**Kick-off: coaxial propulsion unit for heavy multirotors**

A power-line contractor flies its own heavy drones and repairs them itself. It needs the end of one arm: two electrically driven folding propellers, 34.2 x 11.2 inches, turning opposite ways on one axis. Volume is 500 units a year.

**Performance**
- Each rotor lifts 7 kg continuously at 2,500 rpm. Each shaft gives 3 N m continuously and 4.5 N m for a minute from cold.
- Everything that turns bears 3,300 rpm, the controllers' speed limit.
- Either propeller may reach a limit thrust of 412 N, half on each blade. Each folding joint holds an outward pull of 3 kN.
- At continuous thrust the rotor axis rises no more than 15 mm relative to the airframe.

**Size and mass**
- At most 1.6 kg without leads and controllers.
- Folded, it packs into 650 x 200 x 150 mm, loose leads aside.

**Interfaces**
- The airframe clamps the arm's last 50 mm, 20 mm round, with a horizontal M4 cross bolt 25 mm from the end. The clamp must start at least 30 mm outside the blade tips.
- Supply is 44.4 V through two 60 A controllers in the fuselage. Each motor ends in a male MR60 plug, at least 80 mm beyond the arm's end.

**Use and repair**
- Air from -20 to 40 °C, with rain and dust.
- One person folds the blades by hand, without tools. They stay where they are put, however the arm is held.
- A damaged propeller is changed in the field with one hand tool. Upper and lower rotors should share as many spares as possible.

Processes and suppliers are open.

## Design

**1. What the propellers do to the arm**

The blade tips reach 434 mm. I start the clamp at 473 mm, which leaves 39 mm. Two thrusts of 69 N, with no allowance for coaxial loss, bend the arm there with 138 × 0.473 = 65 N m. One propeller at its limit, with the other still lifting 69 N, gives 481 × 0.473 = 228 N m.

A blade of about 92 g, with its centre of mass near 177 mm, pulls 0.092 × 0.177 × 346² = 1.95 kN at 3,300 rpm. Its thrust acts 274 mm outside the hinge. That makes 9.5 N m at 34.5 N, and 56 N m at the 206 N limit.

**2. Two equal motors, base to base**

Both motors could sit above the arm, with one shaft running through the other. That needs two kinds of motor and bearings inside a hollow shaft. I put one motor above the arm and the same motor inverted below it. Motors and hubs are then common spares, and only the blades differ in hand.

The blade planes lie 107 mm apart. The unit is 131 mm high, from the upper pivot screws to the lower blades' trailing edges.

**3. Torque without a gearbox**

A small fast motor with a reducer would add gears to seal and grease in dust. A flat outrunner drives the propeller directly.

- The stator is 81.3 mm across and 9.1 mm high. At 3 N m its surface carries 3 / (2π × 0.04065² × 0.0091) = 32 kPa of shear.
- A 60 mm stator would need a stack 1.8 times as high. That adds 15 mm over both motors and leaves 4 mm of the height limit.
- The air gap is 0.3 mm, with 36 slots and 42 magnets.
- At 0.1 N m/A, the motor takes 30 A at 3 N m and 45 A at 4.5 N m. The leads are rated 31 and 47 A.
- At 100 rpm/V, 3,150 rpm needs 31.5 V plus the winding's drop, which 44.4 V covers.

Air enters the base's underside, passes the coils and leaves through the cap's windows round the cover. At 3 N m the hot copper loses 1.5 × 30² × 0.07 × 1.43 = 135 W. With an estimated 1.3 W/K of cooling, the winding runs about 104 K above the air, and the iron's loss comes on top.

**4. Thrust both ways through one pair of bearings**

The upper rotor pulls away from its base and the lower one pushes into it. Two 6902 bearings stand 10.8 mm apart, centre to centre. The first sits between a shoulder and a circlip and takes thrust both ways. The second slides, preloaded by three nested wave washers of 40 N. Their 120 N exceeds the lower rotor's 69 N.

**5. An arm that bends little and is not drilled for the motors' bolts**

The tube is carbon fibre, 20 x 15 x 550 mm. Its section modulus is 537 mm³, so 65 N m gives 122 MPa and 228 N m gives 425 MPa, against 700. That is a factor of 1.65 at limit thrust, where aircraft practice asks 1.5. A 17 mm bore would save 43 g, but would bear 607 MPa and keep a factor of only 1.15. The tube bends 9 mm at continuous thrust. An aluminium tube of this section would bend 13 mm, but 425 MPa would break one of 6061-T6.

Clamping bolts through the tube would add holes to a wall that already has them for leads and dowels. Instead, four 4 mm shoulder screws pass beside it and draw the bases together. Their shoulders never seat, so all of their pull, about 4 × 600 N, squeezes the tube between four aluminium saddles. A dowel in each base keys the tube's wall. Phenolic plates carry the saddles and close the bearing bores.

**6. A blade that no pivot hole cuts**

A hole drilled through the root would cut the fibres that carry the pull. I wind carbon tape round a hardened steel bush instead. The loop's two legs have about 27 mm² each, so 3 kN gives 55 MPa. The spar runs 135 mm into the blade as a wedge. Foam fills the rest of the hollow, and pressed skins of woven carbon, 1.4 mm thick, give the aerofoil.

Bakelite skins would save 9 g a blade. But they would bear about 25 MPa at rated thrust, so 150 MPa at the limit, which bakelite does not hold. Woven carbon is stiffer and takes more of the bending off the spar. At 60 mm radius the limit thrust gives 206 × 0.244 = 50 N m, and I estimate a stiffness of 24 N m² for the skins and 8 N m² for the spar. The skins then bear 60 GPa × 50 × 0.0035 / 32 = 330 MPa, against about 550.

**7. A hinge that clicks open and stays folded**

A free hinge would let blades swing during handling. Here two disc springs press the root bush on a toothed washer with 160 N.

- With 45° flanks at 7.9 mm radius and a friction coefficient of 0.15, the blade leaves its notch at 0.16 × 7.9 × 1.35 = 1.7 N m.
- Between notches I estimate at least 0.35 N m of friction. The blade's weight gives 0.13 N m.
- The controllers must be set to at most 0.8 N m below 1,000 rpm, so that a start does not unlatch the blades.
- Notches come every 90°. With both blades folded along the arm, one trailing edge passes about 10 mm under the other's leading edge.

An 8 mm sleeve bolt spans both 7075 cheeks. At limit thrust and full speed one cheek takes 56.4 / 0.0125 + 975 = 5.5 kN. That gives 180 MPa of shear in the bolt's 30 mm² and 180 MPa of tension across the plate's centre. Both cheeks have slots for the toothed washer, so one hub pulls or pushes.

**8. Leads that cross no moving joint**

Three 14 AWG leads leave each motor through a potted nylon bush and run unbroken inside the tube. The bush reaches 6 mm below the base, which covers the edges of the tube's 2.5 mm wall, and its mouth widens where the leads turn. At the tube's end a nylon plug holds them in two rows, above and below the airframe's bolt, which they clear by 0.5 mm. They end 90 mm outside in MR60 plugs.

**Making, at 500 units a year**
- Turned, then milled where needed: bases, caps, shafts, hub feet, toothed washers, root bushes, pivot bolts and screws, arm plug. Bearing and stator seats share one chucking.
- Turned only: flux rings, spacers, retainers, lead bushes.
- Milled: saddles, hub plates, hub covers. The motor plates are routed from sheet.
- Stamped: 52 laminations a unit, which repay a progressive die. They are baked into stacks.
- Spun: rotor covers. Cut from brass sheet: shims.
- Hot-pressed in two-part moulds, one for each hand: blades, of woven carbon prepreg over spar and routed core.
- Bought: tube, tape, woven prepreg, bearings, magnets, springs, screws, wire, plugs.

**Assembly**
1. Bake, coat and wind the stators; solder the splices.
2. Fit dowel, first bearing, circlip, spacer, shim, wave washers, second bearing and lead bush to the base. Bond the stator on a collet centred in the bearings, and pot the leads.
3. Press shaft and flux ring into the cap, bond the magnets and balance. Lower the bell in and lock it with one M5 screw.
4. Screw on plate and saddles.
5. Draw the leads through the tube, set a motor on each side, and tighten the posts crosswise to 0.4 N m through the caps' windows.
6. Bond the arm plug; solder the motor plugs.
7. Cure each blade round its spar and core, build the hubs round the blades, and balance the propellers.
8. Fit the rotor covers, check the direction of rotation, then fit the propellers.

**Check against the brief**
- 7 kg at 2,500 rpm: to be tested. I estimate 2.9 N m, within the rated 3, but without coaxial loss. The lower propeller works in the upper one's wash and lifts less at the same speed. Its thrust and torque there must be worked out before release, and if it falls short, it needs more pitch. That takes more torque, of which only 0.1 N m is spare, so the motor may have to grow too.
- 3 and 4.5 N m: the current fits; the iron's loss is still to be worked out, and heating of windings and plugs to be tested, above all at 40 °C. The 0.35 mm sheet sees 890 Hz at 2,550 rpm and loses more than thinner sheet would.
- 3,300 rpm and 3 kN a hinge: to be tested by spinning and proof pull.
- 412 N: to be tested by proof load. By calculation the arm tube keeps a factor of 425 MPa to 700, or 1.65, and the skins one of 330 MPa to 550, or about 1.7. My sums don't cover the blade's root, where the skins hand the bending to spar and bush; that calculation must come before the proof load. At that load the lower rotor also overcomes its bearings' preload, and the circlip takes the thrust.
- Rise at the rotor axis: met, 138 × 473³ / (3 × 100,000 × 5,369) = 9 mm of the 15 allowed, by calculation with a rigid clamp.
- Mass: to be weighed. I estimate about 1.52 kg. Of this, the arm tube's thicker wall takes 43 g, and carbon skins in place of bakelite take 37 g. It exceeds my own budget of 1,280 g, partly through the thick skins.
- Packed size: met, 569 x 160 x 131 mm in 650 x 200 x 150.
- Clamp and leads: met, 39 mm outside the tips (at least 30) and 90 mm beyond the arm (at least 80), with a 4.1 mm cross hole 25 mm from the end.
- Folding by hand: to be tested.
- Staying put: not shown. With the arm on its side, a folded pair turns its rotor with 2 × 0.13 = 0.26 N m, and the motor has no brake. Unless cogging proves to hold that, a strap or catch must be added.
- Rain, dust and cold: to be tested. Only bearing shields, varnish and potting seal the open motor. At -20 °C the flux ring keeps 0.06 of its nominal 0.10 mm press, and about 0.025 with both tolerances against it.
- Propeller change: met, with four M3 screws, one 2 mm key and fresh threadlocker.
- Shared spares: met, except for the blades' two hands.

Two more weak spots remain. The saddles bridge the bearing bore, so their bending under 2.4 kN has to be calculated, and their grip on the tube needs a test. And replacing a whole motor means unsoldering its plug and redrawing its leads, which is workshop work.

design.py (build123d, millimetres) builds the pieces and their assembly, and ends with product, the parts list, where each made piece names the folder of its shop programs. Its other words: bodies: what moves as one, the first standing still; joins: how the copies of a body hold; joints: a tree, each at 0 in the pose drawn; flexible: thin and springy; stops: copies that meet at the end of a range; followers: pushed along until they touch; springs: their two ends; cables: drawn only; order: each copy with the way it comes from, and how far; show: about six seconds of the product at work; stands: false if it is held, hung or bolted down; mounted: what a wall, door or bench holds; part_of: the larger machine; carries: the load of its use; yearly: how many are made in a year; spec: the ratings, loads, sizes and flows of such a product; drives: what moves each axis; tools: tool points with their payload; tolerances: datums, sizes and fits that matter, by piece. Part 1 of 2:

FILE: design.py
"""Coaxial propulsion unit: two 8109 outrunners base to base on an arm tube, each with a folding 34.2 x 11.2 propeller."""

import math
from functools import cache

from build123d import *


# ---- Pose
ARM_Z = 68.6  # height of the tube's axis, which runs along y
UPPER_TURN, LOWER_TURN = 14, 31  # each rotor about its own motor's axis

# ---- General
LEAD_IN, SEAM = 0.3, 0.15
SLIP = 0.03  # comes off the diameter of a spigot
GLUE_LINE = 0.12  # all round a piece that is bonded into a raw tube
M3_CLEAR, M5_CLEAR, M5_CORE = 3.4, 5.5, 4.2
M3_SINK, M5_SINK = 6.72, 11.2  # ISO 10642 heads

# ---- Arm and mount
TUBE_D, TUBE_BORE = 20, 15  # fits a standard 20 mm arm clamp
TUBE_LENGTH = 550  # the airframe clamps the last 50, from 39 outside the blades' tips
TUBE_NOSE = 27  # from the rotor axis to the open end
TUBE_END = TUBE_LENGTH - TUBE_NOSE
CROSS_HOLE_D, CROSS_HOLE_END = 4.1, 25  # for the M4 bolt of the airframe's clamp, which sets the rotors upright
POST_D, MOUNT_GAP = 4, 21
POST_X, POST_Y = 13, 20.5
# each post is a shoulder screw that draws one base toward the other; its shoulder never seats, so its torque alone sets the grip on the tube
POST_LENGTH, POST_THREAD, POST_HEAD_D, POST_HEAD_H, POST_KEY = 30, 6, 7, 3, 2
POST_CLEAR, POST_TAKE_UP = 4.2, 1  # the tapped holes are counterbored so deep for the shoulder
KEY_D, KEY_LENGTH, KEY_Y, KEY_DROP, KEY_PRESS, KEY_PLAY = 4, 10, -18.5, 3.8, 0.02, 0.05  # a dowel in each base stands in the tube's wall, outboard of the clamp
PLATE_W, PLATE_L, PLATE_T, PLATE_R = 32, 51, 1.5, 3
MOTOR_SCREW_R, MOTOR_SCREW_ANGLE = 18, 30  # 4 x M3 on a 36 circle, off the tube's axis
MOTOR_SCREW_X = MOTOR_SCREW_R * math.sin(math.radians(MOTOR_SCREW_ANGLE))
MOTOR_SCREW_Y = MOTOR_SCREW_R * math.cos(math.radians(MOTOR_SCREW_ANGLE))
SADDLE_T, SADDLE_END_R = 2, 4.2
SADDLE_LIP_X, SADDLE_LIP_Y = 3.2, 13  # the edge under the tube
SADDLE_H, SADDLE_RIB_X, SADDLE_RIB_L = 3.4, 8.5, 23  # a rib carries the seat up to 45 degrees, so that the tube stays round
MOTOR_FOOT = MOUNT_GAP / 2 + PLATE_T  # from the tube's axis to each base

# ---- Phase leads, their bush and their plugs
LEAD_D, LEAD_BEND = 2.5, 7.5  # 14 AWG wire in FEP
LEAD_CIRCLE_R, LEAD_RUN_PITCH, LEAD_RUN_Z = 1.9, 2.7, 1.4  # bundled in the port, side by side in the tube
PORT_Y, PORT_D = 22, 9  # the hole through base, plate and tube
BUSH_PLAY, BUSH_BORE, BUSH_DROP, BUSH_FLANGE_D, BUSH_FLANGE_T = 0.1, 6.7, 6, 11, 0.9  # it drops past the edges of the tube's wall
BUSH_FLARE, BUSH_FLARE_H = 0.5, 2  # its mouth widens where the leads turn
SPLICE_D, SPLICE_LENGTH, SPLICE_Z, SPLICE_CUP = 3.1, 7, 9.5, 3.4
PLUG_STEM, PLUG_FLOOR, PLUG_HOLE_D, PLUG_PITCH, PLUG_ROW = 8, 2, 2.6, 3.5, 3.8  # the arm's plug grips the leads in two rows, which pass the airframe's bolt
LEAD_TAIL, MOTOR_PLUG_X = 90, 13  # the leads hang on from the arm's plug to the motors' plugs, which lie side by side
MOTOR_PLUG_W, MOTOR_PLUG_T, MOTOR_PLUG_L, MOTOR_PLUG_WALL, MOTOR_PLUG_KEY, MOTOR_PLUG_MOUTH = 20.5, 8, 22, 0.9, 2.5, 8  # MR60 standard
MOTOR_PLUG_PITCH, MOTOR_PLUG_PIN_D = 6.2, 3.5

# ---- Motor; heights are from the underside of its base
MOTOR_R, MOTOR_H = 44, 28
BASE_FLAT_R, BASE_CONE_Z, BASE_RIM_Z, BASE_CONE_FILLET, BASE_RIM_FILLET = 28, 4.5, 8.2, 1.5, 1
BASE_LEDGE_R, BASE_DISH_R, BASE_DISH_Z = 31.2, 39.7, 4.5  # the trough under the coils
BASE_LIP_R, BASE_WELL_R, BASE_FLOOR = 40.6, 28.5, 6.5
BASE_TUBE_R, BASE_SHOULDER_R = 16.2, 12
# air comes in through the base's flat on both sides of the plate, passes under the stack and between the coils, and the cap's spokes throw it out round the cover
VENT_R0, VENT_R1, VENT_ANGLE, VENT_FILLET = 17.5, 27, 90, 3.2
DUCT_W, DUCT_ANGLE = 10, 27  # from the vents to the trough, which they also drain
BEARING_BORE, BEARING_D, BEARING_W, BEARING_RACE_D = 15, 28, 7, 19.2  # 6902
BEARING_Z, COLLAR_D, RING_PLAY = 3.5, 18.5, 0.1
# the first bearing is pressed in between shoulder and circlip, and takes the thrust both ways; the second slides, and nested wave washers preload the pair
BEARING_SEAT_D, FLOATING_SEAT_D, JOURNAL_D = BEARING_D - 0.02, BEARING_D + 0.01, BEARING_BORE - 0.01  # N7, H7 and g5
SHOULDER_T, SHIM_T = 1.5, 0.3
WAVE_D, WAVE_BORE, WAVE_T, WAVE_H = 27.6, 23, 0.3, 1.4  # as fitted; it is 3.4 high when free
WAVE_WASHERS = 3  # together they press harder than the lower rotor's thrust, which acts against them
CIRCLIP_T, CIRCLIP_LUG, CIRCLIP_BACK, CIRCLIP_HOLE, CIRCLIP_GAP, CIRCLIP_GROOVE_D, CIRCLIP_GROOVE_W = 1.2, 4.8, 2.9, 2, 5.4, 29.4, 1.3  # DIN 472
SPACER_T = SHOULDER_T + SHIM_T + WAVE_H + (WAVE_WASHERS - 1) * WAVE_T
SPACER_RIM_D, SPACER_RIM_Z, SPACER_RIM_T = 23.6, 0.3, 0.9  # the rim centres it in the shoulder until the shaft comes
SHOULDER_Z = BEARING_Z + BEARING_W
CIRCLIP_Z = BEARING_Z - CIRCLIP_T
BEARING_2_Z = SHOULDER_Z + SPACER_T
BASE_H = BEARING_2_Z + BEARING_W
RETAINER_T, RETAINER_SPIGOT = 2.5, 0.6

SLOTS, POLES = 36, 42
STATOR_R, STATOR_BORE_R, STATOR_FLAT, STATOR_Z = 40.65, 30, 29.5, 9.2
YOKE_R, SHOE_R, TOOTH_W, SLOT_MOUTH = 32, 39.6, 2.6, 1.9
SHEET_T, SHEETS = 0.35, 26
STACK_H = SHEET_T * SHEETS
INSULATION, COIL_R0, COIL_R1, COIL_T0, COIL_T1 = 0.15, 32.3, 39.2, 1.25, 1.85
JUMPER_R0, JUMPER_R1, JUMPER_H, TAIL_D, TAIL_BEND = 30.4, 32.8, 2, 1.6, 2

RING_Z, RING_H, RING_BORE_R, RING_PRESS = 9, 11.3, 42.5, 0.1
MAGNET_W, MAGNET_H, MAGNET_T, MAGNET_Z, BOND = 5, 9.5, 1.5, 9.1, 0.05
CAP_Z = RING_Z + RING_H
CAP_SHOULDER_Z, CAP_FILLET = 23.4, 1.5
COMB_Z, COMB_BORE_R, CAP_UNDER_Z0, CAP_UNDER_Z1 = 17.6, 41, 21.1, 23.2
CAP_BORE = 11
SPOKES, SPOKE_W, SPOKE_PHASE, WINDOW_R0, WINDOW_R1, WINDOW_FILLET = 6, 5, 10, 20.5, 39, 3.2  # the windows open beyond the cover's rim
PUTTY_W, PUTTY_H, PUTTY_ANGLE = 1.1, 2, 20  # the dab that balances the bell; its size and place differ from bell to bell
COVER_R, COVER_FLAT_R, COVER_T, COVER_BORE = 37, 15, 0.8, 10.2
COVER_STEP_R, COVER_STEP = 16.2, 0.8  # the raised pad under the hub's foot
COVER_RIM_Z = CAP_SHOULDER_Z + 0.3  # the rim stands clear of the cap, so that only the flat is clamped
CAP_TOP_Z = MOTOR_H - COVER_T
CAP_RELIEF = 0.8  # the cap's cone lies this far inside the cover's

SHAFT_Z, SHAFT_THREAD, SHAFT_BORE, SHAFT_BORE_DEPTH = 4.5, 10.5, 6.5, 13
RELIEF_W, RELIEF_DEPTH = 0.9, 0.2  # where the grinding wheel runs out
FLANGE_D, FLANGE_Z, FLANGE_T, FLANGE_PRESS = 26, 21.7, 4, 0.05
PILOT_FILLET = 0.5
PILOT_D, PILOT_H, MOUNT_R = 10, 3, 10  # propeller face: 10 H7/g6 pilot, 4 x M3 on a 20 circle

# ---- Folding hub; heights are from the face that sits on the rotor
FOOT_R, FOOT_H, FOOT_STEP_R, FOOT_STEP = 16, 5, 14.5, 1
FOOT_NOTCHES, FOOT_NOTCH_R, FOOT_NOTCH_DEPTH = 4, 3, 2.2
SPIGOT_D, SPIGOT_H = 13, 1.6
HUB_PLATE_T, HUB_GAP, HUB_COVER_T, HUB_PLATE_MARGIN = 3.5, 10, 3, 3.8
PIVOT_X, LOBE_R, NECK_W, NECK_FILLET = 30, 11, 18, 6
COLUMN_R, RIB_R, KEEPER_Y, COLUMN_FLARE, FLUTE_D = 9.7, 3.2, 10.5, 3, 6.2
COVER_DISC_R, COVER_WAIST_R = 17, 12
PLATE_EDGE_R, COVER_EDGE_R = 1, 2
HEAD_BORE, HEAD_DEPTH = 6, 3  # for the heads of M3 screws
BLADE_Z = FOOT_H + HUB_PLATE_T + HUB_GAP / 2
HUB_H = FOOT_H + HUB_PLATE_T + HUB_GAP + HUB_COVER_T
PIVOT_D, PIVOT_PLAY, PIVOT_HEAD_D = 8, 0.04, 13
BOLT_HEAD_T, BOLT_FLATS, BOLT_POCKET, BOLT_POCKET_R = 1.5, 11, 1, 3.1
BOLT_THREAD, BOLT_MOUTH_D, BOLT_MOUTH = 10, 5.6, 1.6
SCREW_HEAD_T, SCREW_POCKET, SCREW_BEVEL, SCREW_LENGTH, SCREW_POINT = 1.5, 0.4, 0.4, 8, 0.5
SOCKET_AF, SOCKET_PILOT, SOCKET_DEPTH, CHIP_ROOM = 3, 2.95, 1.9, 0.4
HEAD_PLAY = 0.2
BOLT_LENGTH = HUB_H - FOOT_H - BOLT_POCKET - SCREW_POCKET

# ---- Detent of each hinge; heights are from the blade's middle plane, toward its back
# Two disc springs press the root bush on the teeth of a cam washer. The teeth click in where the blade stands open, and square to that.
# Plate and cover both have slots for the washer's lugs, so the stack goes in either way up, to pull or to push.
SPRING_D, SPRING_BORE, SPRING_T, SPRING_H = 20, 10.2, 0.5, 0.95  # DIN 2093 C as fitted; it is 1.15 high when free
CAM_D, CAM_BORE, CAM_T, CAM_LIFT, CAM_GAP = 18.6, 8.2, 0.7, 0.4, 0.1
TEETH, TOOTH_PHASE, TOOTH_LAND, TOOTH_R0 = 4, 45, 0.5, 6.5  # flanks of 45 degrees
TOOTH_H, NOTCH_DEPTH = CAM_LIFT + CAM_GAP, CAM_LIFT + TOOTH_LAND / 2
LUG_W, LUG_H, LUG_R1, LUG_SLOT_W, LUG_SLOT_DEPTH = 2.45, 0.9, 8.5, 2.5, 1
ROOT_BUSH_D, ROOT_FLANGE_D, ROOT_FLANGE_T, ROOT_SEAT_T, ROOT_NOSE_D = 11, 19, 1.2, 0.8, 10
ROOT_FLOAT = 0.55  # how far the blade can lift before the bush's nose meets the cheek
ROOT_FACE_Z, ROOT_SEAT_Z, ROOT_NOSE_Z = HUB_GAP / 2 - CAM_T - CAM_GAP, 2 * SPRING_H - HUB_GAP / 2, ROOT_FLOAT - HUB_GAP / 2

# ---- Blade; x runs from the pivot to the tip, and the counterclockwise one leads with +y
PROP_D, PROP_PITCH = 868.7, 284.5
ROOT_T, BOSS_R, HEEL_R, HEEL_FLAT_R, HEEL_LAND = 9, 10.4, 15.5, 11.2, 1.2
TRAILING_EDGE, SKIN = 1.2, 1.4
# the share of the chord that spar and core fill at each radius
CORE_SPANS = {30: (0.2, 0.78), 45: (0.2, 0.74), 60: (0.14, 0.68), 85: (0.06, 0.8), 115: (0.05, 0.83), 145: (0.05, 0.83), 175: (0.06, 0.82),
              205: (0.08, 0.78), 222: (0.09, 0.76), 240: (0.1, 0.74), 260: (0.12, 0.72), 280: (0.14, 0.69), 302: (0.17, 0.65), 325: (0.21, 0.6)}
CORE_X, SPAR_W, SPAR_END_X, SPAR_END_R = 40, 11, 135, 2.2  # the core begins here; the spar runs on into it as a wedge
FOLD_LEADING, FOLD_TRAILING = 130.2, 123.3  # where each edge meets the column
# radius, leading and trailing edge, height of the leading edge, share of the full pitch, thickness, camber, sharpness of the tail
BLADE_ROWS = (
    (13, 12, -12, 0, 0, 8.4, 0, 0.6),
    (30, 13, -13, 0, 0, 8.4, 0, 0.6),
    (45, 13, -14, 0.1, 0.04, 7.6, 0.1, 0.7),
    (60, 13, -17, 0.3, 0.14, 7, 0.4, 0.85),
    (85, 15, -27, 0.4, 0.36, 6.9, 1.3, 1),
    (115, 17, -42, 0.6, 0.57, 7, 2.8, 1),
    (145, 19, -50, 1.1, 0.73, 7, 3.6, 1),
    (175, 19, -45, 1.4, 0.9, 6.6, 3.6, 1),
    (205, 18, -35, 1.5, 0.97, 5.8, 3.2, 1),
    (240, 17, -29, 1.5, 1, 5, 2.8, 1),
    (280, 16, -25, 1.3, 1, 4.3, 2.5, 1),
    (325, 15, -22, 1.1, 1, 3.6, 2.2, 1),
    (365, 12, -20, 1, 1, 3, 1.8, 1),
    (392, 8, -19, -0.6, 1, 2.5, 1.3, 1),
    (414, 2, -18, -5, 1, 2, 0.8, 1),
    (PROP_D / 2 - 0.3, -8, -16, -10.5, 1, 1.4, 0.1, 1),
)

UP = (Align.CENTER, Align.CENTER, Align.MIN)
DOWN = (Align.CENTER, Align.CENTER, Align.MAX)


def on_circle(radius, count, start=0):
    return [(radius * math.cos(math.radians(start + 360 * k / count)), radius * math.sin(math.radians(start + 360 * k / count))) for k in range(count)]


def corners(x, y):
    return [(x, y), (-x, y), (-x, -y), (x, -y)]


POSTS = corners(POST_X, POST_Y)
POST_SEATS, POST_THREADS = POSTS[::2], POSTS[1::2]  # two posts start from each base, so both bases are alike
MOTOR_SCREWS = corners(MOTOR_SCREW_X, MOTOR_SCREW_Y)
MOUNT_SCREWS = on_circle(MOUNT_R, 4, 45)
COVER_SCREWS = on_circle(MOUNT_R, 2)  # they hold cover and cap to the flange; their heads lie in the hub's foot and clock it
FLANGE_SCREWS = MOUNT_SCREWS + COVER_SCREWS
KEEPERS = [(0, KEEPER_Y), (0, -KEEPER_Y)]
PIVOTS = [(PIVOT_X, 0), (-PIVOT_X, 0)]
LUG_SLOT_ENDS = list(zip(corners(PIVOT_X, TOOTH_R0), corners(PIVOT_X, LUG_R1)))
LEADS = sorted(on_circle(LEAD_CIRCLE_R, 3, 30))  # about the port's centre
PLUG_HOLES = [(k * PLUG_PITCH, row) for row in (PLUG_ROW, -PLUG_ROW) for k in (-1, 0, 1)]
DUCT_TURNS = [side + turn for side in (0, 180) for turn in (DUCT_ANGLE, -DUCT_ANGLE)]


def half_section(*points):
    """A turned outline in the XZ plane from corners (r, z); a third number rounds the corner."""
    with BuildSketch() as outline:
        Polygon(*[p[:2] for p in points], align=None)
        for r, z, *radius in points:
            if radius:
                fillet(outline.vertices().sort_by_distance((r, z, 0))[0], radius[0])
    return Plane.XZ * outline.sketch.face()


def sector_outline(r0, r1, apex, angle, radius):
    """A window about +x between two circles and two flanks, which meet at apex."""
    with BuildSketch() as outline:
        Circle(r1)
        Circle(r0, mode=Mode.SUBTRACT)
        spread = MOTOR_R * math.tan(math.radians(angle / 2))
        Polygon((apex, 0), (apex + MOTOR_R, -spread), (apex + MOTOR_R, spread), align=None, mode=Mode.INTERSECT)
        fillet([v for v in outline.vertices() if abs(v.Y) > 1], radius)
    return outline.sketch


# ---------------------------------------------------------------- arm and mount


def make_arm_tube():
    """Along y, with the rotor axis at the origin."""
    with BuildPart() as tube:
        with BuildSketch(Plane.XZ.offset(TUBE_NOSE)):
            Circle(TUBE_D / 2)
            Circle(TUBE_BORE / 2, mode=Mode.SUBTRACT)
        extrude(amount=-TUBE_LENGTH)
        with Locations((0, PORT_Y)):
            Hole(PORT_D / 2)
        with Locations((0, KEY_Y)):
            Hole((KEY_D + KEY_PLAY) / 2)
        with Locations(Pos(0, TUBE_END - CROSS_HOLE_END) * Rot(0, 90, 0)):
            Hole(CROSS_HOLE_D / 2)
    return tube.part


def motor_plate_outline():
    with BuildSketch() as outline:
        RectangleRounded(PLATE_W, PLATE_L, PLATE_R)
        with Locations((0, PORT_Y + PORT_D / 2)):
            SlotCenterToCenter(PORT_D, PORT_D, 90, mode=Mode.SUBTRACT)
    return outline.sketch


def make_motor_plate():
    with BuildPart() as plate:
        extrude(motor_plate_outline(), amount=PLATE_T, dir=(0, 0, 1))
        with Locations(*POSTS, (0, KEY_Y)):
            Hole(POST_CLEAR / 2)
        with Locations(*MOTOR_SCREWS):
            Hole(M3_CLEAR / 2)
    return plate.part


def saddle_outline():
    """Round ends about both screws, and a straight lip under the tube."""
    with BuildSketch() as outline:
        reach = math.hypot(MOTOR_SCREW_X - SADDLE_LIP_X, MOTOR_SCREW_Y - SADDLE_LIP_Y)
        turn = math.atan2(SADDLE_LIP_Y - MOTOR_SCREW_Y, SADDLE_LIP_X - MOTOR_SCREW_X) - math.acos(SADDLE_END_R / reach)
        x, y = MOTOR_SCREW_X + SADDLE_END_R * math.cos(turn), MOTOR_SCREW_Y + SADDLE_END_R * math.sin(turn)
        back = MOTOR_SCREW_X + SADDLE_END_R
        with BuildLine():
            Polyline((x, y), (SADDLE_LIP_X, SADDLE_LIP_Y), (SADDLE_LIP_X, -SADDLE_LIP_Y), (x, -y))
            ThreePointArc((x, -y), (MOTOR_SCREW_X, -MOTOR_SCREW_Y - SADDLE_END_R), (back, -MOTOR_SCREW_Y))
            Line((back, -MOTOR_SCREW_Y), (back, MOTOR_SCREW_Y))
            ThreePointArc((back, MOTOR_SCREW_Y), (MOTOR_SCREW_X, MOTOR_SCREW_Y + SADDLE_END_R), (x, y))
        make_face()
    return outline.sketch


def make_saddle():
    """Half a cradle: it lies on the plate at z = 0, and the tube's axis is above the origin."""
    with BuildPart() as saddle:
        extrude(saddle_outline(), amount=SADDLE_T, dir=(0, 0, 1))
        with Locations((SADDLE_LIP_X, 0)):
            Box(SADDLE_RIB_X - SADDLE_LIP_X, SADDLE_RIB_L, SADDLE_H, align=(Align.MIN, Align.CENTER, Align.MIN))
        with Locations(Pos(0, 0, MOUNT_GAP / 2) * Rot(90, 0, 0)):
            Cylinder(TUBE_D / 2, PLATE_L, mode=Mode.SUBTRACT)
        with Locations((MOTOR_SCREW_X, MOTOR_SCREW_Y, SADDLE_T), (MOTOR_SCREW_X, -MOTOR_SCREW_Y, SADDLE_T)):
            CounterSinkHole(M3_CLEAR / 2, M3_SINK / 2, counter_sink_angle=90)
    return saddle.part


def make_post():
    """A shoulder screw; z = 0 is the underside of its head."""
    shank, head, tip = POST_D / 2, POST_HEAD_D / 2, -POST_LENGTH - POST_THREAD
    with BuildPart() as post:
        revolve(half_section((0, tip), (3 / 2 - LEAD_IN, tip), (3 / 2, tip + LEAD_IN), (3 / 2, -POST_LENGTH), (shank - LEAD_IN, -POST_LENGTH), (shank, LEAD_IN - POST_LENGTH),
                             (shank, 0), (head, 0), (head, POST_HEAD_H - LEAD_IN), (head - LEAD_IN, POST_HEAD_H), (0, POST_HEAD_H)), Axis.Z)
        with BuildSketch(Plane.XY.offset(POST_HEAD_H)):
            RegularPolygon(POST_KEY / 2, 6, major_radius=False)
        extrude(amount=-POST_KEY, mode=Mode.SUBTRACT)
    return post.part


def make_key_dowel():
    with BuildPart() as dowel:
        Cylinder(KEY_D / 2, KEY_LENGTH, align=UP)
        chamfer(dowel.edges().filter_by(GeomType.CIRCLE), LEAD_IN)
    return dowel.part


def make_lead_bush():
    """Guards the leads from the edges of base and tube; z = 0 is the base's underside."""
    outside, flange, bore = (PORT_D - BUSH_PLAY) / 2, BUSH_FLANGE_D / 2 - BUSH_PLAY, BUSH_BORE / 2
    with BuildPart() as bush:
        revolve(half_section((bore + BUSH_FLARE, -BUSH_DROP), (outside - LEAD_IN, -BUSH_DROP), (outside, LEAD_IN - BUSH_DROP), (outside, 0), (flange, 0), (flange, BUSH_FLANGE_T),
                             (outside, BUSH_FLANGE_T), (outside, BASE_FLOOR - LEAD_IN), (outside - LEAD_IN, BASE_FLOOR), (bore, BASE_FLOOR), (bore, BUSH_FLARE_H - BUSH_DROP)), Axis.Z)
    return bush.part


def make_lead_potting():
    """Fills the bush round the three leads: it seals the port and takes their pull."""
    with BuildPart() as potting:
        Cylinder(BUSH_BORE / 2, BASE_FLOOR, align=UP)
        with Locations(*LEADS):
            Hole(LEAD_D / 2)
    return potting.part


def make_arm_plug():
    """Shuts the tube's inboard end, which is z = 0, and grips the six leads."""
    stem, rim = TUBE_BORE / 2 - GLUE_LINE, TUBE_D / 2
    with BuildPart() as plug:
        revolve(half_section((0, -PLUG_STEM), (stem - LEAD_IN, -PLUG_STEM), (stem, LEAD_IN - PLUG_STEM), (stem, 0), (rim, 0), (rim, PLUG_FLOOR - LEAD_IN),
                             (rim - LEAD_IN, PLUG_FLOOR), (0, PLUG_FLOOR)), Axis.Z)
        with Locations(*PLUG_HOLES):
            Hole(PLUG_HOLE_D / 2)
    return plug.part


def make_motor_plug():
    """Three pins in a shroud that is keyed by two cut corners; the leads enter at z = 0."""
    with BuildPart() as plug:
        with BuildSketch() as outline:
            Rectangle(MOTOR_PLUG_W, MOTOR_PLUG_T)
            chamfer(outline.vertices().group_by(Axis.X)[-1], MOTOR_PLUG_KEY)
        extrude(amount=MOTOR_PLUG_L)
        extrude(Pos(0, 0, MOTOR_PLUG_L) * offset(outline.sketch, -MOTOR_PLUG_WALL, mode=Mode.PRIVATE), amount=MOTOR_PLUG_MOUTH, dir=(0, 0, -1), mode=Mode.SUBTRACT)
        with Locations(*[(k * MOTOR_PLUG_PITCH, 0, MOTOR_PLUG_L - 1) for k in (-1, 0, 1)]):
            Cylinder(MOTOR_PLUG_PIN_D / 2, MOTOR_PLUG_MOUTH, align=DOWN)
    return plug.part


# ---------------------------------------------------------------- motor, fixed side


def vent_outline():
    return sector_outline(VENT_R0, VENT_R1, 0, VENT_ANGLE, VENT_FILLET)


def make_motor_base():
    bore, floating, groove = BEARING_SEAT_D / 2, FLOATING_SEAT_D / 2, CIRCLIP_GROOVE_D / 2
    seat, stack_top, vent = STATOR_BORE_R - SLIP, STATOR_Z + STACK_H, vent_outline()
    with BuildPart() as base:
        revolve(half_section(
            (bore + LEAD_IN, 0), (BASE_FLAT_R, 0), (MOTOR_R, BASE_CONE_Z, BASE_CONE_FILLET), (MOTOR_R, BASE_RIM_Z, BASE_RIM_FILLET),
            (BASE_LIP_R, BASE_RIM_Z), (BASE_LIP_R, RING_Z), (BASE_DISH_R, RING_Z), (BASE_DISH_R, BASE_DISH_Z), (BASE_LEDGE_R, BASE_DISH_Z),
            (BASE_LEDGE_R, STATOR_Z), (seat, STATOR_Z), (seat, stack_top - LEAD_IN), (seat - LEAD_IN, stack_top), (BASE_WELL_R, stack_top),
            (BASE_WELL_R, BASE_FLOOR), (BASE_TUBE_R, BASE_FLOOR), (BASE_TUBE_R, BASE_H),
            (floating + LEAD_IN, BASE_H), (floating, BASE_H - LEAD_IN), (floating, SHOULDER_Z + SHOULDER_T), (BASE_SHOULDER_R, SHOULDER_Z + SHOULDER_T),
            (BASE_SHOULDER_R, SHOULDER_Z), (bore, SHOULDER_Z), (bore, CIRCLIP_Z + CIRCLIP_GROOVE_W), (groove, CIRCLIP_Z + CIRCLIP_GROOVE_W),
            (groove, CIRCLIP_Z), (bore, CIRCLIP_Z), (bore, LEAD_IN)), Axis.Z)
        with Locations((STATOR_FLAT - SLIP, 0, STATOR_Z)):  # the flat that clocks the stack
            Box(2, STATOR_BORE_R, STACK_H, align=(Align.MIN, Align.CENTER, Align.MIN), mode=Mode.SUBTRACT)
        with BuildSketch():
            with PolarLocations(0, 2):
                add(vent)
        extrude(amount=BASE_FLOOR, mode=Mode.SUBTRACT)
        with Locations(*[Rot(0, 0, turn) * Pos(BASE_WELL_R, 0, BASE_DISH_Z) for turn in DUCT_TURNS]):
            Box(DUCT_W, DUCT_W, stack_top, align=UP, mode=Mode.SUBTRACT)
        with Locations(*MOTOR_SCREWS, *POST_THREADS):
            Hole(3 / 2)
        with Locations(*POST_THREADS):
            Cylinder(POST_CLEAR / 2, POST_TAKE_UP, align=UP, mode=Mode.SUBTRACT)
        with Locations(*POST_SEATS):
            Hole(POST_CLEAR / 2)
        with Locations((0, KEY_Y)):
            Hole((KEY_D - KEY_PRESS) / 2)
        with Locations((0, PORT_Y)):
            Hole(PORT_D / 2)
            Cylinder(BUSH_FLANGE_D / 2, BUSH_FLANGE_T, align=UP, mode=Mode.SUBTRACT)
    return base.part


def slot_corners(coat=0):
    """One stator slot about +x, out through its mouth; coat: what lines it."""
    lean, mouth = math.radians(180 / SLOTS), SLOT_MOUTH / 2 - coat

    def flank(radius):
        turn = lean - math.asin((TOOTH_W / 2 + coat) / radius)
        return radius * math.cos(turn), radius * math.sin(turn)

    side = [flank(YOKE_R + coat), flank(SHOE_R - coat), (SHOE_R - coat, mouth), (STATOR_R + 0.5, mouth)]
    return [(x, -y) for x, y in side] + side[::-1]


def make_lamination():
    with BuildPart() as lamination:
        with BuildSketch():
            Circle(STATOR_BORE_R)
            with Locations((STATOR_FLAT, 0)):
                Rectangle(2, STATOR_BORE_R, align=(Align.MIN, Align.CENTER), mode=Mode.SUBTRACT)
        bore = extrude(amount=SHEET_T, mode=Mode.PRIVATE)
        with BuildSketch():
            Circle(STATOR_R)
            with PolarLocations(0, SLOTS, 180 / SLOTS):
                Polygon(*slot_corners(), align=None, mode=Mode.SUBTRACT)
        extrude(amount=SHEET_T)
        add(bore, mode=Mode.SUBTRACT)
    return lamination.part


def make_stator_coat():
    """Lines the slots and covers both ends of the stack; the shoes' faces, the bore and the ledge are masked. z = 0 is the stack's underside."""
    with BuildPart() as coat:
        revolve(half_section((BASE_LEDGE_R + INSULATION, -INSULATION), (STATOR_R, -INSULATION), (STATOR_R, STACK_H + INSULATION), (STATOR_BORE_R, STACK_H + INSULATION),
                             (STATOR_BORE_R, STACK_H), (BASE_LEDGE_R + INSULATION, STACK_H)), Axis.Z)
        with BuildSketch():
            Circle(STATOR_R + INSULATION)
            with PolarLocations(0, SLOTS, 180 / SLOTS):
                Polygon(*slot_corners(), align=None, mode=Mode.SUBTRACT)
        extrude(amount=STACK_H, mode=Mode.SUBTRACT)
        with BuildSketch():
            with PolarLocations(0, SLOTS, 180 / SLOTS):
                Polygon(*slot_corners(INSULATION), align=None)
        extrude(amount=2 * STACK_H, both=True, mode=Mode.SUBTRACT)
    return coat.part


def make_winding():
    """A coil of 10 turns on each tooth, the jumpers that join them in delta, and three tails; z = 0 is the stack's underside."""
    wide, high = TOOTH_W + 2 * INSULATION, STACK_H + 2 * INSULATION
    with BuildPart() as coil:
        for radius, build in ((COIL_R0, COIL_T0), (COIL_R1, COIL_T1)):
            with BuildSketch(Plane.YZ.offset(radius)):
                with Locations((0, STACK_H / 2)):
                    RectangleRounded(wide + 2 * build, high + 2 * build, build)
        loft()
        with Locations((COIL_R0, 0, STACK_H / 2)):
            Box(STATOR_R, wide, high, mode=Mode.SUBTRACT)
    top = STACK_H + INSULATION
    level = top + JUMPER_H / 2
    with BuildPart() as winding:
        revolve(half_section((JUMPER_R0, top), (JUMPER_R1, top), (JUMPER_R1, top + JUMPER_H), (JUMPER_R0, top + JUMPER_H)), Axis.Z)
        with PolarLocations(0, SLOTS):
            add(coil.part)
        for x, y in LEADS:
            with BuildLine(Plane.YZ.offset(x)):
                FilletPolyline((PORT_Y + y, SPLICE_Z + SPLICE_LENGTH - SPLICE_CUP - STATOR_Z), (PORT_Y + y, level), (JUMPER_R0 + 1, level), radius=TAIL_BEND)
            with BuildSketch(Plane.XZ.offset(-JUMPER_R0 - 1)):
                with Locations((x, level)):
                    Circle(TAIL_D / 2)
            sweep()
    return winding.part


def make_splice():
    with BuildPart() as splice:
        Cylinder(SPLICE_D / 2, SPLICE_LENGTH, align=UP)
        with Locations((0, 0, SPLICE_LENGTH)):
            Hole(TAIL_D / 2 + BOND, SPLICE_CUP)
    return splice.part


def plain_ring(bore, outside, width):
    with BuildPart() as ring:
        Cylinder(outside / 2, width, align=UP)
        Hole(bore / 2)
    return ring.part


def make_bearing_inner():
    with BuildPart() as ring:
        Cylinder(BEARING_RACE_D / 2, BEARING_W, align=UP)
        Hole(BEARING_BORE / 2)
        chamfer(ring.edges().filter_by(GeomType.CIRCLE).sort_by(SortBy.RADIUS)[:2], LEAD_IN)
    return ring.part


def make_bearing_outer():
    """With its balls and shields, which stand back from the faces."""
    inside, land, outside = BEARING_RACE_D / 2 + 0.1, BEARING_D / 2 - 2, BEARING_D / 2
    with BuildPart() as ring:
        revolve(half_section((inside, 0.3), (land, 0.3), (land, 0), (outside, 0), (outside, BEARING_W), (land, BEARING_W),
                             (land, BEARING_W - 0.3), (inside, BEARING_W - 0.3)), Axis.Z)
        chamfer(ring.edges().filter_by(GeomType.CIRCLE).sort_by(SortBy.RADIUS)[-2:], LEAD_IN)
    return ring.part


def make_circlip():
    """As it lies sprung in its groove, with its gap toward -y."""
    outer, across = CIRCLIP_GROOVE_D / 2, CIRCLIP_GAP / 2 + CIRCLIP_HOLE
    reach = outer - CIRCLIP_LUG + CIRCLIP_HOLE
    turn = math.asin(across / reach)
    with BuildPart() as ring:
        with BuildSketch() as flat:
            Circle(outer + CIRCLIP_BACK)
            with Locations((0, -0.2 * CIRCLIP_BACK)):
                Circle(outer - 0.8 * CIRCLIP_BACK, mode=Mode.SUBTRACT)
            with Locations(Rot(0, 0, math.degrees(turn)) * Pos(-CIRCLIP_GAP / 4, -outer)):
                Rectangle(2 * CIRCLIP_HOLE + CIRCLIP_GAP / 2, 2 * CIRCLIP_LUG)
            mirror(about=Plane.YZ)
            Circle(outer, mode=Mode.INTERSECT)
            Rectangle(CIRCLIP_GAP, 2 * outer, align=(Align.CENTER, Align.MAX), mode=Mode.SUBTRACT)
            fillet(flat.vertices(), 0.2 * CIRCLIP_BACK)
            with Locations(*[(side * across, -reach * math.cos(turn)) for side in (-1, 1)]):
                Circle(CIRCLIP_HOLE / 2, mode=Mode.SUBTRACT)
        extrude(amount=CIRCLIP_T)
    return ring.part


def make_shim():
    """The wave washers' seat on the base's shoulder."""
    return plain_ring(WAVE_BORE, BEARING_D - 2 * RING_PLAY, SHIM_T)


def make_wave_washer():
    turns, wave = [math.radians(10 * k) for k in range(36)], (WAVE_H - WAVE_T) / 2
    rims = [Edge.make_spline([(d / 2 * math.cos(a), d / 2 * math.sin(a), wave + wave * math.cos(3 * a)) for a in turns], periodic=True) for d in (WAVE_BORE, WAVE_D)]
    with BuildPart() as washer:
        extrude(Face.make_surface_from_curves(*rims), amount=WAVE_T, dir=(0, 0, 1))
    return washer.part


# ---------------------------------------------------------------- motor, turning side; shaft, cap and cover keep the motor's heights


def make_shaft():
    journal, flange, pilot = JOURNAL_D / 2, (FLANGE_D + FLANGE_PRESS) / 2, (PILOT_D - SLIP) / 2
    collar_z, face_z, top = BASE_H, FLANGE_Z + FLANGE_T, MOTOR_H + PILOT_H
    floor = top - SHAFT_BORE_DEPTH
    with BuildPart() as shaft:
        revolve(half_section(
            (5 / 2, SHAFT_Z), (journal - LEAD_IN, SHAFT_Z), (journal, SHAFT_Z + LEAD_IN), (journal, collar_z - RELIEF_W),
            (journal - RELIEF_DEPTH, collar_z - RELIEF_W), (journal - RELIEF_DEPTH, collar_z), (COLLAR_D / 2, collar_z),
            (COLLAR_D / 2, FLANGE_Z), (flange, FLANGE_Z), (flange, face_z - LEAD_IN), (flange - LEAD_IN, face_z), (pilot, face_z, PILOT_FILLET),
            (pilot, top - LEAD_IN), (pilot - LEAD_IN, top), (SHAFT_BORE / 2, top), (SHAFT_BORE / 2, floor),
            (M5_CORE / 2, floor - (SHAFT_BORE - M5_CORE) / 2 / math.tan(math.radians(70))),
            (M5_CORE / 2, SHAFT_Z + SHAFT_THREAD), (5 / 2, SHAFT_Z + SHAFT_THREAD)), Axis.Z)
        with Locations(*FLANGE_SCREWS):
            Hole(3 / 2)
    return shaft.part


def make_bearing_spacer():
    bore, hub, rim, rim_top = (BEARING_BORE + RING_PLAY) / 2, COLLAR_D / 2, SPACER_RIM_D / 2, SPACER_RIM_Z + SPACER_RIM_T
    with BuildPart() as spacer:
        revolve(half_section((bore, 0), (hub, 0), (hub, SPACER_RIM_Z), (rim, SPACER_RIM_Z), (rim, rim_top), (hub, rim_top), (hub, SPACER_T),
                             (bore + LEAD_IN, SPACER_T), (bore, SPACER_T - LEAD_IN)), Axis.Z)
    return spacer.part


def make_retainer():
    spigot, top = (BEARING_BORE - RING_PLAY) / 2, RETAINER_T + RETAINER_SPIGOT
    with BuildPart() as retainer:
        revolve(half_section((M5_SINK / 2, 0), (COLLAR_D / 2 - LEAD_IN, 0), (COLLAR_D / 2, LEAD_IN), (COLLAR_D / 2, RETAINER_T), (spigot, RETAINER_T),
                             (spigot, top - LEAD_IN), (spigot - LEAD_IN, top), (M5_CLEAR / 2, top), (M5_CLEAR / 2, (M5_SINK - M5_CLEAR) / 2)), Axis.Z)
    return retainer.part


def window_outline():
    """One window of the cap, about +x."""
    return sector_outline(WINDOW_R0, WINDOW_R1, SPOKE_W / 2 / math.sin(math.pi / SPOKES), 360 / SPOKES, WINDOW_FILLET)


def make_rotor_cap():
    spigot, seat, bore = RING_BORE_R + RING_PRESS / 2, FLANGE_D / 2, CAP_BORE / 2
    with BuildPart() as cap:
        revolve(half_section(
            (bore, CAP_TOP_Z), (bore, FLANGE_Z + FLANGE_T), (seat, FLANGE_Z + FLANGE_T), (seat, CAP_UNDER_Z1 + LEAD_IN), (seat + LEAD_IN, CAP_UNDER_Z1),
            (COMB_BORE_R, CAP_UNDER_Z0), (COMB_BORE_R, COMB_Z), (spigot - LEAD_IN, COMB_Z), (spigot, COMB_Z + LEAD_IN), (spigot, CAP_Z),
            (MOTOR_R - SEAM, CAP_Z), (MOTOR_R, CAP_Z + SEAM), (MOTOR_R, CAP_SHOULDER_Z, CAP_FILLET),
            (COVER_R - CAP_RELIEF, CAP_SHOULDER_Z), (COVER_STEP_R - CAP_RELIEF, CAP_TOP_Z - COVER_STEP), (COVER_FLAT_R - CAP_RELIEF, CAP_TOP_Z)), Axis.Z)
        with BuildSketch(Plane.XY.offset(COMB_Z)):  # the comb that spaces the magnets and takes their torque
            with PolarLocations(RING_BORE_R, POLES):
                Rectangle(MAGNET_W, MAGNET_W + 2 * BOND)
        extrude(amount=MAGNET_Z + MAGNET_H - COMB_Z, mode=Mode.SUBTRACT)
        window = window_outline()
        with BuildSketch():
            with PolarLocations(0, SPOKES, SPOKE_PHASE + 180 / SPOKES):
                add(window)
        extrude(amount=MOTOR_H, mode=Mode.SUBTRACT)
        with Locations(*FLANGE_SCREWS):
            Cylinder(M3_CLEAR / 2, MOTOR_H, align=UP, mode=Mode.SUBTRACT)
    return cap.part


def make_flux_ring():
    with BuildPart() as ring:
        revolve(half_section((RING_BORE_R, 0), (MOTOR_R, 0), (MOTOR_R, RING_H - SEAM), (MOTOR_R - SEAM, RING_H),
                             (RING_BORE_R + LEAD_IN, RING_H), (RING_BORE_R, RING_H - LEAD_IN)), Axis.Z)
    return ring.part


def make_magnet():
    """An arc about the origin, on +x."""
    with BuildPart() as magnet:
        with BuildSketch():
            Circle(RING_BORE_R - BOND)
            Circle(RING_BORE_R - BOND - MAGNET_T, mode=Mode.SUBTRACT)
            Rectangle(MOTOR_R, MAGNET_W, align=(Align.MIN, Align.CENTER), mode=Mode.INTERSECT)
        extrude(amount=MAGNET_H)
    return magnet.part


def make_balance_putty():
    with BuildPart() as putty:
        revolve(half_section((COMB_BORE_R, CAP_UNDER_Z0 - PUTTY_H), (COMB_BORE_R, CAP_UNDER_Z0), (COMB_BORE_R - PUTTY_W, CAP_UNDER_Z0)), Axis.Z, PUTTY_ANGLE)
    return putty.part


def make_rotor_cover():
    step_z = CAP_TOP_Z - COVER_STEP
    steep, slope = math.atan2(COVER_STEP, COVER_STEP_R - COVER_FLAT_R), math.atan2(step_z - COVER_RIM_Z, COVER_R - COVER_STEP_R)
    lean, mitre = (steep + slope) / 2, COVER_T / math.cos((steep - slope) / 2)
    with BuildPart() as cover:
        revolve(half_section(
            (COVER_BORE / 2, CAP_TOP_Z), (COVER_FLAT_R, CAP_TOP_Z), (COVER_STEP_R, step_z), (COVER_R, COVER_RIM_Z),
            (COVER_R + COVER_T * math.sin(slope), COVER_RIM_Z + COVER_T * math.cos(slope)), (COVER_STEP_R + mitre * math.sin(lean), step_z + mitre * math.cos(lean)),
            (COVER_FLAT_R + COVER_T * math.tan(steep / 2), MOTOR_H), (COVER_BORE / 2, MOTOR_H)), Axis.Z)
        with Locations(*FLANGE_SCREWS):
            Cylinder(M3_CLEAR / 2, MOTOR_H, align=UP, mode=Mode.SUBTRACT)
    return cover.part


# ---------------------------------------------------------------- folding hub


def foot_notch_outline():
    """One notch of the rim, about +x."""
    with BuildSketch() as outline:
        with Locations((FOOT_R - FOOT_NOTCH_DEPTH + 2 * FOOT_NOTCH_R, 0)):
            SlotCenterToCenter(2 * FOOT_NOTCH_R, 2 * FOOT_NOTCH_R)
    return outline.sketch


def make_hub_foot():
    spigot, top, bore = (SPIGOT_D - SLIP) / 2, FOOT_H + SPIGOT_H, PILOT_D / 2
    with BuildPart() as foot:
        revolve(half_section((bore + LEAD_IN, 0), (FOOT_R, 0), (FOOT_R, FOOT_H - FOOT_STEP), (FOOT_STEP_R, FOOT_H - FOOT_STEP), (FOOT_STEP_R, FOOT_H),
                             (spigot, FOOT_H), (spigot, top - LEAD_IN), (spigot - LEAD_IN, top), (bore, top), (bore, LEAD_IN)), Axis.Z)
        with BuildSketch():
            with PolarLocations(0, FOOT_NOTCHES, 45):
                add(foot_notch_outline())
        extrude(amount=FOOT_H, mode=Mode.SUBTRACT)
        with Locations(*MOUNT_SCREWS):
            Hole(M3_CLEAR / 2)
        with Locations(*COVER_SCREWS):
            Hole(HEAD_BORE / 2)
        with Locations(*KEEPERS):
            Hole(3 / 2)
    return foot.part


def column_outline(grow=0):
    """A round core, drawn out to a rib round each keeper screw."""
    core, rib = COLUMN_R + grow, RIB_R + grow
    sin = (core - rib) / KEEPER_Y
    cos = math.sqrt(1 - sin * sin)
    with BuildSketch() as outline:
        with BuildLine():
            for s in (1, -1):
                ThreePointArc((s * core * cos, -s * core * sin), (s * core, 0), (s * core * cos, s * core * sin))
                ThreePointArc((rib * cos, s * (KEEPER_Y + rib * sin)), (0, s * (KEEPER_Y + rib)), (-rib * cos, s * (KEEPER_Y + rib * sin)))
            for x, y in corners(1, 1):
                Line((x * core * cos, y * core * sin), (x * rib * cos, y * (KEEPER_Y + rib * sin)))
        make_face()
    return outline.sketch


def hub_plate_outline():
    with BuildSketch() as outline:
        Polygon(*sorted(MOUNT_SCREWS + KEEPERS, key=lambda p: math.atan2(p[1], p[0])), align=None)
        offset(amount=HUB_PLATE_MARGIN)
        Rectangle(2 * PIVOT_X, NECK_W)
        with Locations(*PIVOTS):
            Circle(LOBE_R)
        fillet([v for v in outline.vertices() if abs(abs(v.Y) - NECK_W / 2) < 1e-4], NECK_FILLET)
    return outline.sketch


def bolt_pocket_outline():
    with BuildSketch() as outline:
        RectangleRounded(PIVOT_HEAD_D + 2 * HEAD_PLAY, BOLT_FLATS + HEAD_PLAY / 2, BOLT_POCKET_R)
    return outline.sketch


def lug_slots():
    with BuildSketch() as slots:
        with Locations(*[(x, (y0 + y1) / 2) for (x, y0), (_, y1) in LUG_SLOT_ENDS]):
            SlotCenterToCenter(LUG_R1 - TOOTH_R0, LUG_SLOT_W, 90)
    return slots.sketch


def make_hub_plate():
    """The plate on the motor's side; z = 0 lies on the foot."""
    with BuildPart() as plate:
        extrude(hub_plate_outline(), amount=HUB_PLATE_T, dir=(0, 0, 1))
        fillet(plate.edges().group_by(Axis.Z)[0], PLATE_EDGE_R)
        Hole(SPIGOT_D / 2)
        with Locations(*PIVOTS):
            Hole(PIVOT_D / 2)
        for x, y in PIVOTS:
            extrude(Pos(x, y) * bolt_pocket_outline(), amount=BOLT_POCKET, mode=Mode.SUBTRACT)
        chamfer([e for e in plate.edges().filter_by(GeomType.CIRCLE) if e.is_closed and (e.radius > PIVOT_D / 2 + 1 or e.center().Z < HUB_PLATE_T / 2)], LEAD_IN)
        with Locations(*MOUNT_SCREWS, *KEEPERS):
            Hole(M3_CLEAR / 2)
        extrude(Pos(0, 0, HUB_PLATE_T) * lug_slots(), amount=-LUG_SLOT_DEPTH, mode=Mode.SUBTRACT)
    return plate.part


def hub_cover_outline():
    """A disc and two lobes, with a waist that touches both."""
    a, b = COVER_DISC_R + COVER_WAIST_R, LOBE_R + COVER_WAIST_R
    x = (a * a - b * b + PIVOT_X**2) / (2 * PIVOT_X)
    y = math.sqrt(a * a - x * x)
    with BuildSketch() as outline:
        for side in (1, -1):
            Polygon((0, 0), (side * x, -side * y), (side * PIVOT_X, 0), (side * x, side * y), align=None)
        with Locations(*corners(x, y)):
            Circle(COVER_WAIST_R, mode=Mode.SUBTRACT)
        Circle(COVER_DISC_R)
        with Locations(*PIVOTS):
            Circle(LOBE_R)
    return outline.sketch


def make_hub_cover():
    """The outer plate with its column; z = 0 is the column's foot."""
    top, spigot = HUB_GAP + HUB_COVER_T, (SPIGOT_D - SLIP) / 2
    with BuildPart() as cover:
        extrude(Pos(0, 0, HUB_GAP) * hub_cover_outline(), amount=HUB_COVER_T, dir=(0, 0, 1))
        fillet(cover.edges().group_by(Axis.Z)[-1], COVER_EDGE_R)
        extrude(column_outline(), amount=HUB_GAP, dir=(0, 0, 1))
        fillet(cover.faces().filter_by(Plane.XY).sort_by(Axis.Z)[1].inner_wires()[0].edges(), COLUMN_FLARE)
        revolve(half_section((0, 0), (0, -SPIGOT_H), (spigot - LEAD_IN, -SPIGOT_H), (spigot, LEAD_IN - SPIGOT_H), (spigot, 0)), Axis.Z)
        Hole(PILOT_D / 2)
        with Locations(*[(x, y, top) for x, y in PIVOTS]):
            CounterBoreHole(PIVOT_D / 2, (PIVOT_HEAD_D + HEAD_PLAY) / 2, SCREW_POCKET)
        chamfer([e for e in cover.edges().filter_by(GeomType.CIRCLE) if e.is_closed and abs(e.center().Z - HUB_GAP) < 1e-4], LEAD_IN)
        with Locations(*[(x, y, top) for x, y in KEEPERS]):
            CounterBoreHole(M3_CLEAR / 2, HEAD_BORE / 2, HEAD_DEPTH)
        with Locations(*MOUNT_SCREWS):  # flutes: the mounting screws and their driver go down here
            Hole(FLUTE_D / 2)
        extrude(Pos(0, 0, HUB_GAP) * lug_slots(), amount=LUG_SLOT_DEPTH, mode=Mode.SUBTRACT)
    return cover.part


def make_pivot_bolt():
    """A sleeve bolt whose shank is the hinge pin. It passes through both cheeks, and its screw is tightened hard on its end."""
    shank = (PIVOT_D - PIVOT_PLAY) / 2
    with BuildPart() as bolt:
        revolve(half_section(
            (M5_CORE / 2, -BOLT_HEAD_T), (PIVOT_HEAD_D / 2, -BOLT_HEAD_T), (PIVOT_HEAD_D / 2, 0), (shank, 0), (shank, BOLT_LENGTH - LEAD_IN),
            (shank - LEAD_IN, BOLT_LENGTH), (BOLT_MOUTH_D / 2, BOLT_LENGTH), (BOLT_MOUTH_D / 2, BOLT_LENGTH - BOLT_MOUTH), (5 / 2, BOLT_LENGTH - BOLT_MOUTH),
            (5 / 2, BOLT_LENGTH - BOLT_THREAD), (M5_CORE / 2, BOLT_LENGTH - BOLT_THREAD)), Axis.Z)
        Box(2 * PIVOT_HEAD_D, BOLT_FLATS, 3 * BOLT_LENGTH, mode=Mode.INTERSECT)
    return bolt.part


def make_pivot_screw():
    head = PIVOT_HEAD_D / 2
    with BuildPart() as screw:
        revolve(half_section((0, -SCREW_LENGTH), (5 / 2 - SCREW_POINT, -SCREW_LENGTH), (5 / 2, SCREW_POINT - SCREW_LENGTH), (5 / 2, 0), (head, 0),
                             (head, SCREW_HEAD_T - SCREW_BEVEL), (head - SCREW_BEVEL, SCREW_HEAD_T), (0, SCREW_HEAD_T)), Axis.Z)
        with BuildSketch(Plane.XY.offset(SCREW_HEAD_T)):
            RegularPolygon(SOCKET_AF / 2, 6, major_radius=False)
        extrude(amount=-SOCKET_DEPTH, mode=Mode.SUBTRACT)
        with Locations((0, 0, SCREW_HEAD_T)):
            Hole(SOCKET_PILOT / 2, SOCKET_DEPTH + CHIP_ROOM)
    return screw.part


def make_disc_spring():
    cone = SPRING_H - SPRING_T
    with BuildPart() as disc:
        revolve(half_section((SPRING_D / 2, 0), (SPRING_D / 2, SPRING_T), (SPRING_BORE / 2, SPRING_H), (SPRING_BORE / 2, cone)), Axis.Z)
    return disc.part

def make_cam_washer():
    """Its back lies on a cheek at z = 0, with the lugs below and the teeth above."""
    foot, land, top = TOOTH_LAND / 2 + TOOTH_H, TOOTH_LAND / 2, CAM_T + TOOTH_H
    with BuildPart() as washer:
        for k in range(TEETH // 2):
            with BuildSketch(Plane.YZ.rotated((0, 0, TOOTH_PHASE + k * 360 / TEETH))):
                Polygon((-foot, CAM_T), (foot, CAM_T), (land, top), (-land, top), align=None)
            extrude(amount=CAM_D, both=True)
        Box(LUG_W, CAM_D, LUG_H, align=DOWN)
        revolve(half_section((TOOTH_R0, -LUG_H), (LUG_R1, -LUG_H), (LUG_R1, 0), (CAM_D / 2, 0), (CAM_D / 2, top), (TOOTH_R0, top)), Axis.Z, mode=Mode.INTERSECT)
        Cylinder(CAM_D / 2, CAM_T, align=UP)
        Hole(CAM_BORE / 2)
    return washer.part


@cache
def make_root_bush():
    """A spool in the blade's coordinates: the spar is wound on its barrel, one flange has the notches, and the other seats the springs, which its nose guides."""
    bore, nose, barrel, flange = PIVOT_D / 2, ROOT_NOSE_D / 2, ROOT_BUSH_D / 2, ROOT_FLANGE_D / 2
    low, high = ROOT_SEAT_Z + ROOT_SEAT_T, ROOT_FACE_Z - ROOT_FLANGE_T
    with BuildPart() as bush:
        revolve(half_section((bore + LEAD_IN, ROOT_NOSE_Z), (nose - LEAD_IN, ROOT_NOSE_Z), (nose, ROOT_NOSE_Z + LEAD_IN), (nose, ROOT_SEAT_Z), (BOSS_R, ROOT_SEAT_Z), (BOSS_R, low),
                             (barrel, low), (barrel, high), (flange, high), (flange, ROOT_FACE_Z), (bore + LEAD_IN, ROOT_FACE_Z), (bore, ROOT_FACE_Z - LEAD_IN),
                             (bore, ROOT_NOSE_Z + LEAD_IN)), Axis.Z)
        for k in range(TEETH // 2):
            with BuildSketch(Plane.YZ.rotated((0, 0, TOOTH_PHASE + k * 360 / TEETH))):
                Polygon((0, ROOT_FACE_Z - NOTCH_DEPTH), (NOTCH_DEPTH, ROOT_FACE_Z), (-NOTCH_DEPTH, ROOT_FACE_Z), align=None)
            extrude(amount=ROOT_FLANGE_D, both=True, mode=Mode.SUBTRACT)
    return bush.part


# ---------------------------------------------------------------- blades


def mean_line(row, u):
    """The point of a blade's mean surface at share u of the chord."""
    radius, lead, trail, rise, share, _, camber, _ = row
    drop = (lead - trail) * share * PROP_PITCH / (2 * math.pi * radius)
    return Vector(radius - PIVOT_X, lead + (trail - lead) * u, rise - drop * u + 4 * camber * u * (1 - u))


def half_thickness(row, u):
    thick, tail = row[5], row[7]
    crest = 0.5 / (0.5 + tail)
    return (thick - TRAILING_EDGE * crest) / 2 * (u / crest) ** 0.5 * ((1 - u) / (1 - crest)) ** tail + TRAILING_EDGE / 2 * u


def aerofoil(row, steps=10):
    """One curve from the trailing edge over the back, round the nose and along the face, closed by a narrow land."""
    points = []
    for k in range(-steps, steps + 1):
        u = (1 - math.cos(math.pi * k / steps)) / 2
        points.append(mean_line(row, u) - Vector(0, 0, math.copysign(half_thickness(row, u), k)))
    return Face(Wire([Edge.make_spline(points, parameters=[k + math.sin(math.pi * k / steps) * steps / 5 for k in range(-steps, steps + 1)]), Edge.make_line(points[-1], points[0])]))


def core_section(radius, steps=8):
    """What is left inside the skins, between two upright edges."""
    inner, outer = next(pair for pair in zip(BLADE_ROWS, BLADE_ROWS[1:]) if pair[1][0] >= radius)
    row = [a + (b - a) * (radius - inner[0]) / (outer[0] - inner[0]) for a, b in zip(inner, outer)]
    front, back = CORE_SPANS[radius]
    shares = [front + (back - front) * (1 - math.cos(math.pi * k / steps)) / 2 for k in range(steps + 1)]
    above, below = ([mean_line(row, u) + Vector(0, 0, side * (half_thickness(row, u) - SKIN)) for u in shares] for side in (1, -1))
    return Face(Wire([Edge.make_spline(above, parameters=shares), Edge.make_line(above[-1], below[-1]),
                      Edge.make_spline(below, parameters=shares), Edge.make_line(below[0], above[0])]))


@cache
def blade_body():
    """The outside of the counterclockwise blade's skin, which is open round the spar's eye."""
    with BuildPart() as blade:
        loft([aerofoil(row) for row in BLADE_ROWS])
        bevels = half_section((HEEL_FLAT_R, ROOT_T / 2), (HEEL_R, HEEL_LAND / 2), (HEEL_R, -HEEL_LAND / 2), (HEEL_FLAT_R, -ROOT_T / 2), (2 * HEEL_R, -ROOT_T / 2), (2 * HEEL_R, ROOT_T / 2))
        revolve(Rot(0, 0, 90) * bevels, Axis.Z, 180, mode=Mode.SUBTRACT)
        Cylinder(BOSS_R, 2 * ROOT_T, mode=Mode.SUBTRACT)
    return blade.part


@cache
def core_body():
    """The room inside the skin, which spar and core share."""
    with BuildPart() as core:
        loft([core_section(radius) for radius in CORE_SPANS])
    return core.part


def spar_edge():
    """Half the line between spar and core, from outside the blade to the wedge's round end."""
    return [(CORE_X, 2 * SPAR_W), (CORE_X, SPAR_W / 2), (SPAR_END_X, SPAR_END_R)]


def spar_outline():
    edge = [(-BOSS_R, 2 * SPAR_W), *spar_edge()]
    with BuildSketch() as outline:
        with BuildLine():
            Polyline(*[(x, -y) for x, y in edge[::-1]], *edge)
            ThreePointArc(edge[-1], (SPAR_END_X + SPAR_END_R, 0), (SPAR_END_X, -SPAR_END_R))
        make_face()
    return outline.sketch


@cache
def make_core_ccw():
    room, spar = core_body(), spar_outline()
    with BuildPart() as core:
        add(room)
        extrude(spar, amount=2 * ROOT_T, both=True, mode=Mode.SUBTRACT)
    return core.part


@cache
def make_spar_ccw():
    """Loops of tape round the root bush, whose legs lie together and end one after the other."""
    room, spar = core_body(), spar_outline()
    low, high = ROOT_SEAT_Z + ROOT_SEAT_T, ROOT_FACE_Z - ROOT_FLANGE_T
    with BuildPart() as loop:
        add(room)
        extrude(spar, amount=2 * ROOT_T, both=True, mode=Mode.INTERSECT)
        Cylinder(BOSS_R, 2 * ROOT_T, mode=Mode.SUBTRACT)
        revolve(half_section((ROOT_BUSH_D / 2, low), (BOSS_R, low), (BOSS_R, ROOT_T / 2), (ROOT_FLANGE_D / 2, ROOT_T / 2), (ROOT_FLANGE_D / 2, high), (ROOT_BUSH_D / 2, high)), Axis.Z)
    return loop.part


@cache
def make_blade_ccw():
    body, room = blade_body(), core_body()
    with BuildPart() as blade:
        add(body)
        add(room, mode=Mode.SUBTRACT)
    return blade.part


def other_hand(part):
    with BuildPart() as mirrored:
        mirror(part, Plane.XZ)
    return mirrored.part


def make_core_cw():
    return other_hand(make_core_ccw())


def make_spar_cw():
    return other_hand(make_spar_ccw())


def make_blade_cw():
    return other_hand(make_blade_ccw())


# ---------------------------------------------------------------- standard screws


def socket_screw(d, length, key, *head):
    """head: its outline, from the shank outward and up."""
    top = max(p[1] for p in head)
    with BuildPart() as screw:
        revolve(half_section((0, -length), (0.4 * d, -length), (d / 2, 0.1 * d - length), *head, (0, top)), Axis.Z)
        with BuildSketch(Plane.XY.offset(top)):
            RegularPolygon(key / 2, 6, major_radius=False)
        extrude(amount=-0.44 * d, mode=Mode.SUBTRACT)
    return screw.part


def make_keeper_screw():
    return socket_screw(3, 18, 2.5, (1.5, 0), (2.75, 0), (2.75, 2.7), (2.5, 3))


def button_screw_m3(length):
    return socket_screw(3, length, 2, (1.5, 0), (2.85, 0), (2.85, 0.25), (2.3, 1.05), (1.3, 1.65))


def make_mounting_screw():
    return button_screw_m3(14)


def make_motor_screw():
    return socket_screw(3, 10, 2, (1.5, 1.5 - M3_SINK / 2), (M3_SINK / 2, 0))


def make_retainer_screw():
    return socket_screw(5, 12, 3, (2.5, 2.5 - M5_SINK / 2), (M5_SINK / 2, 0))


def make_cover_screw():
    return button_screw_m3(6)
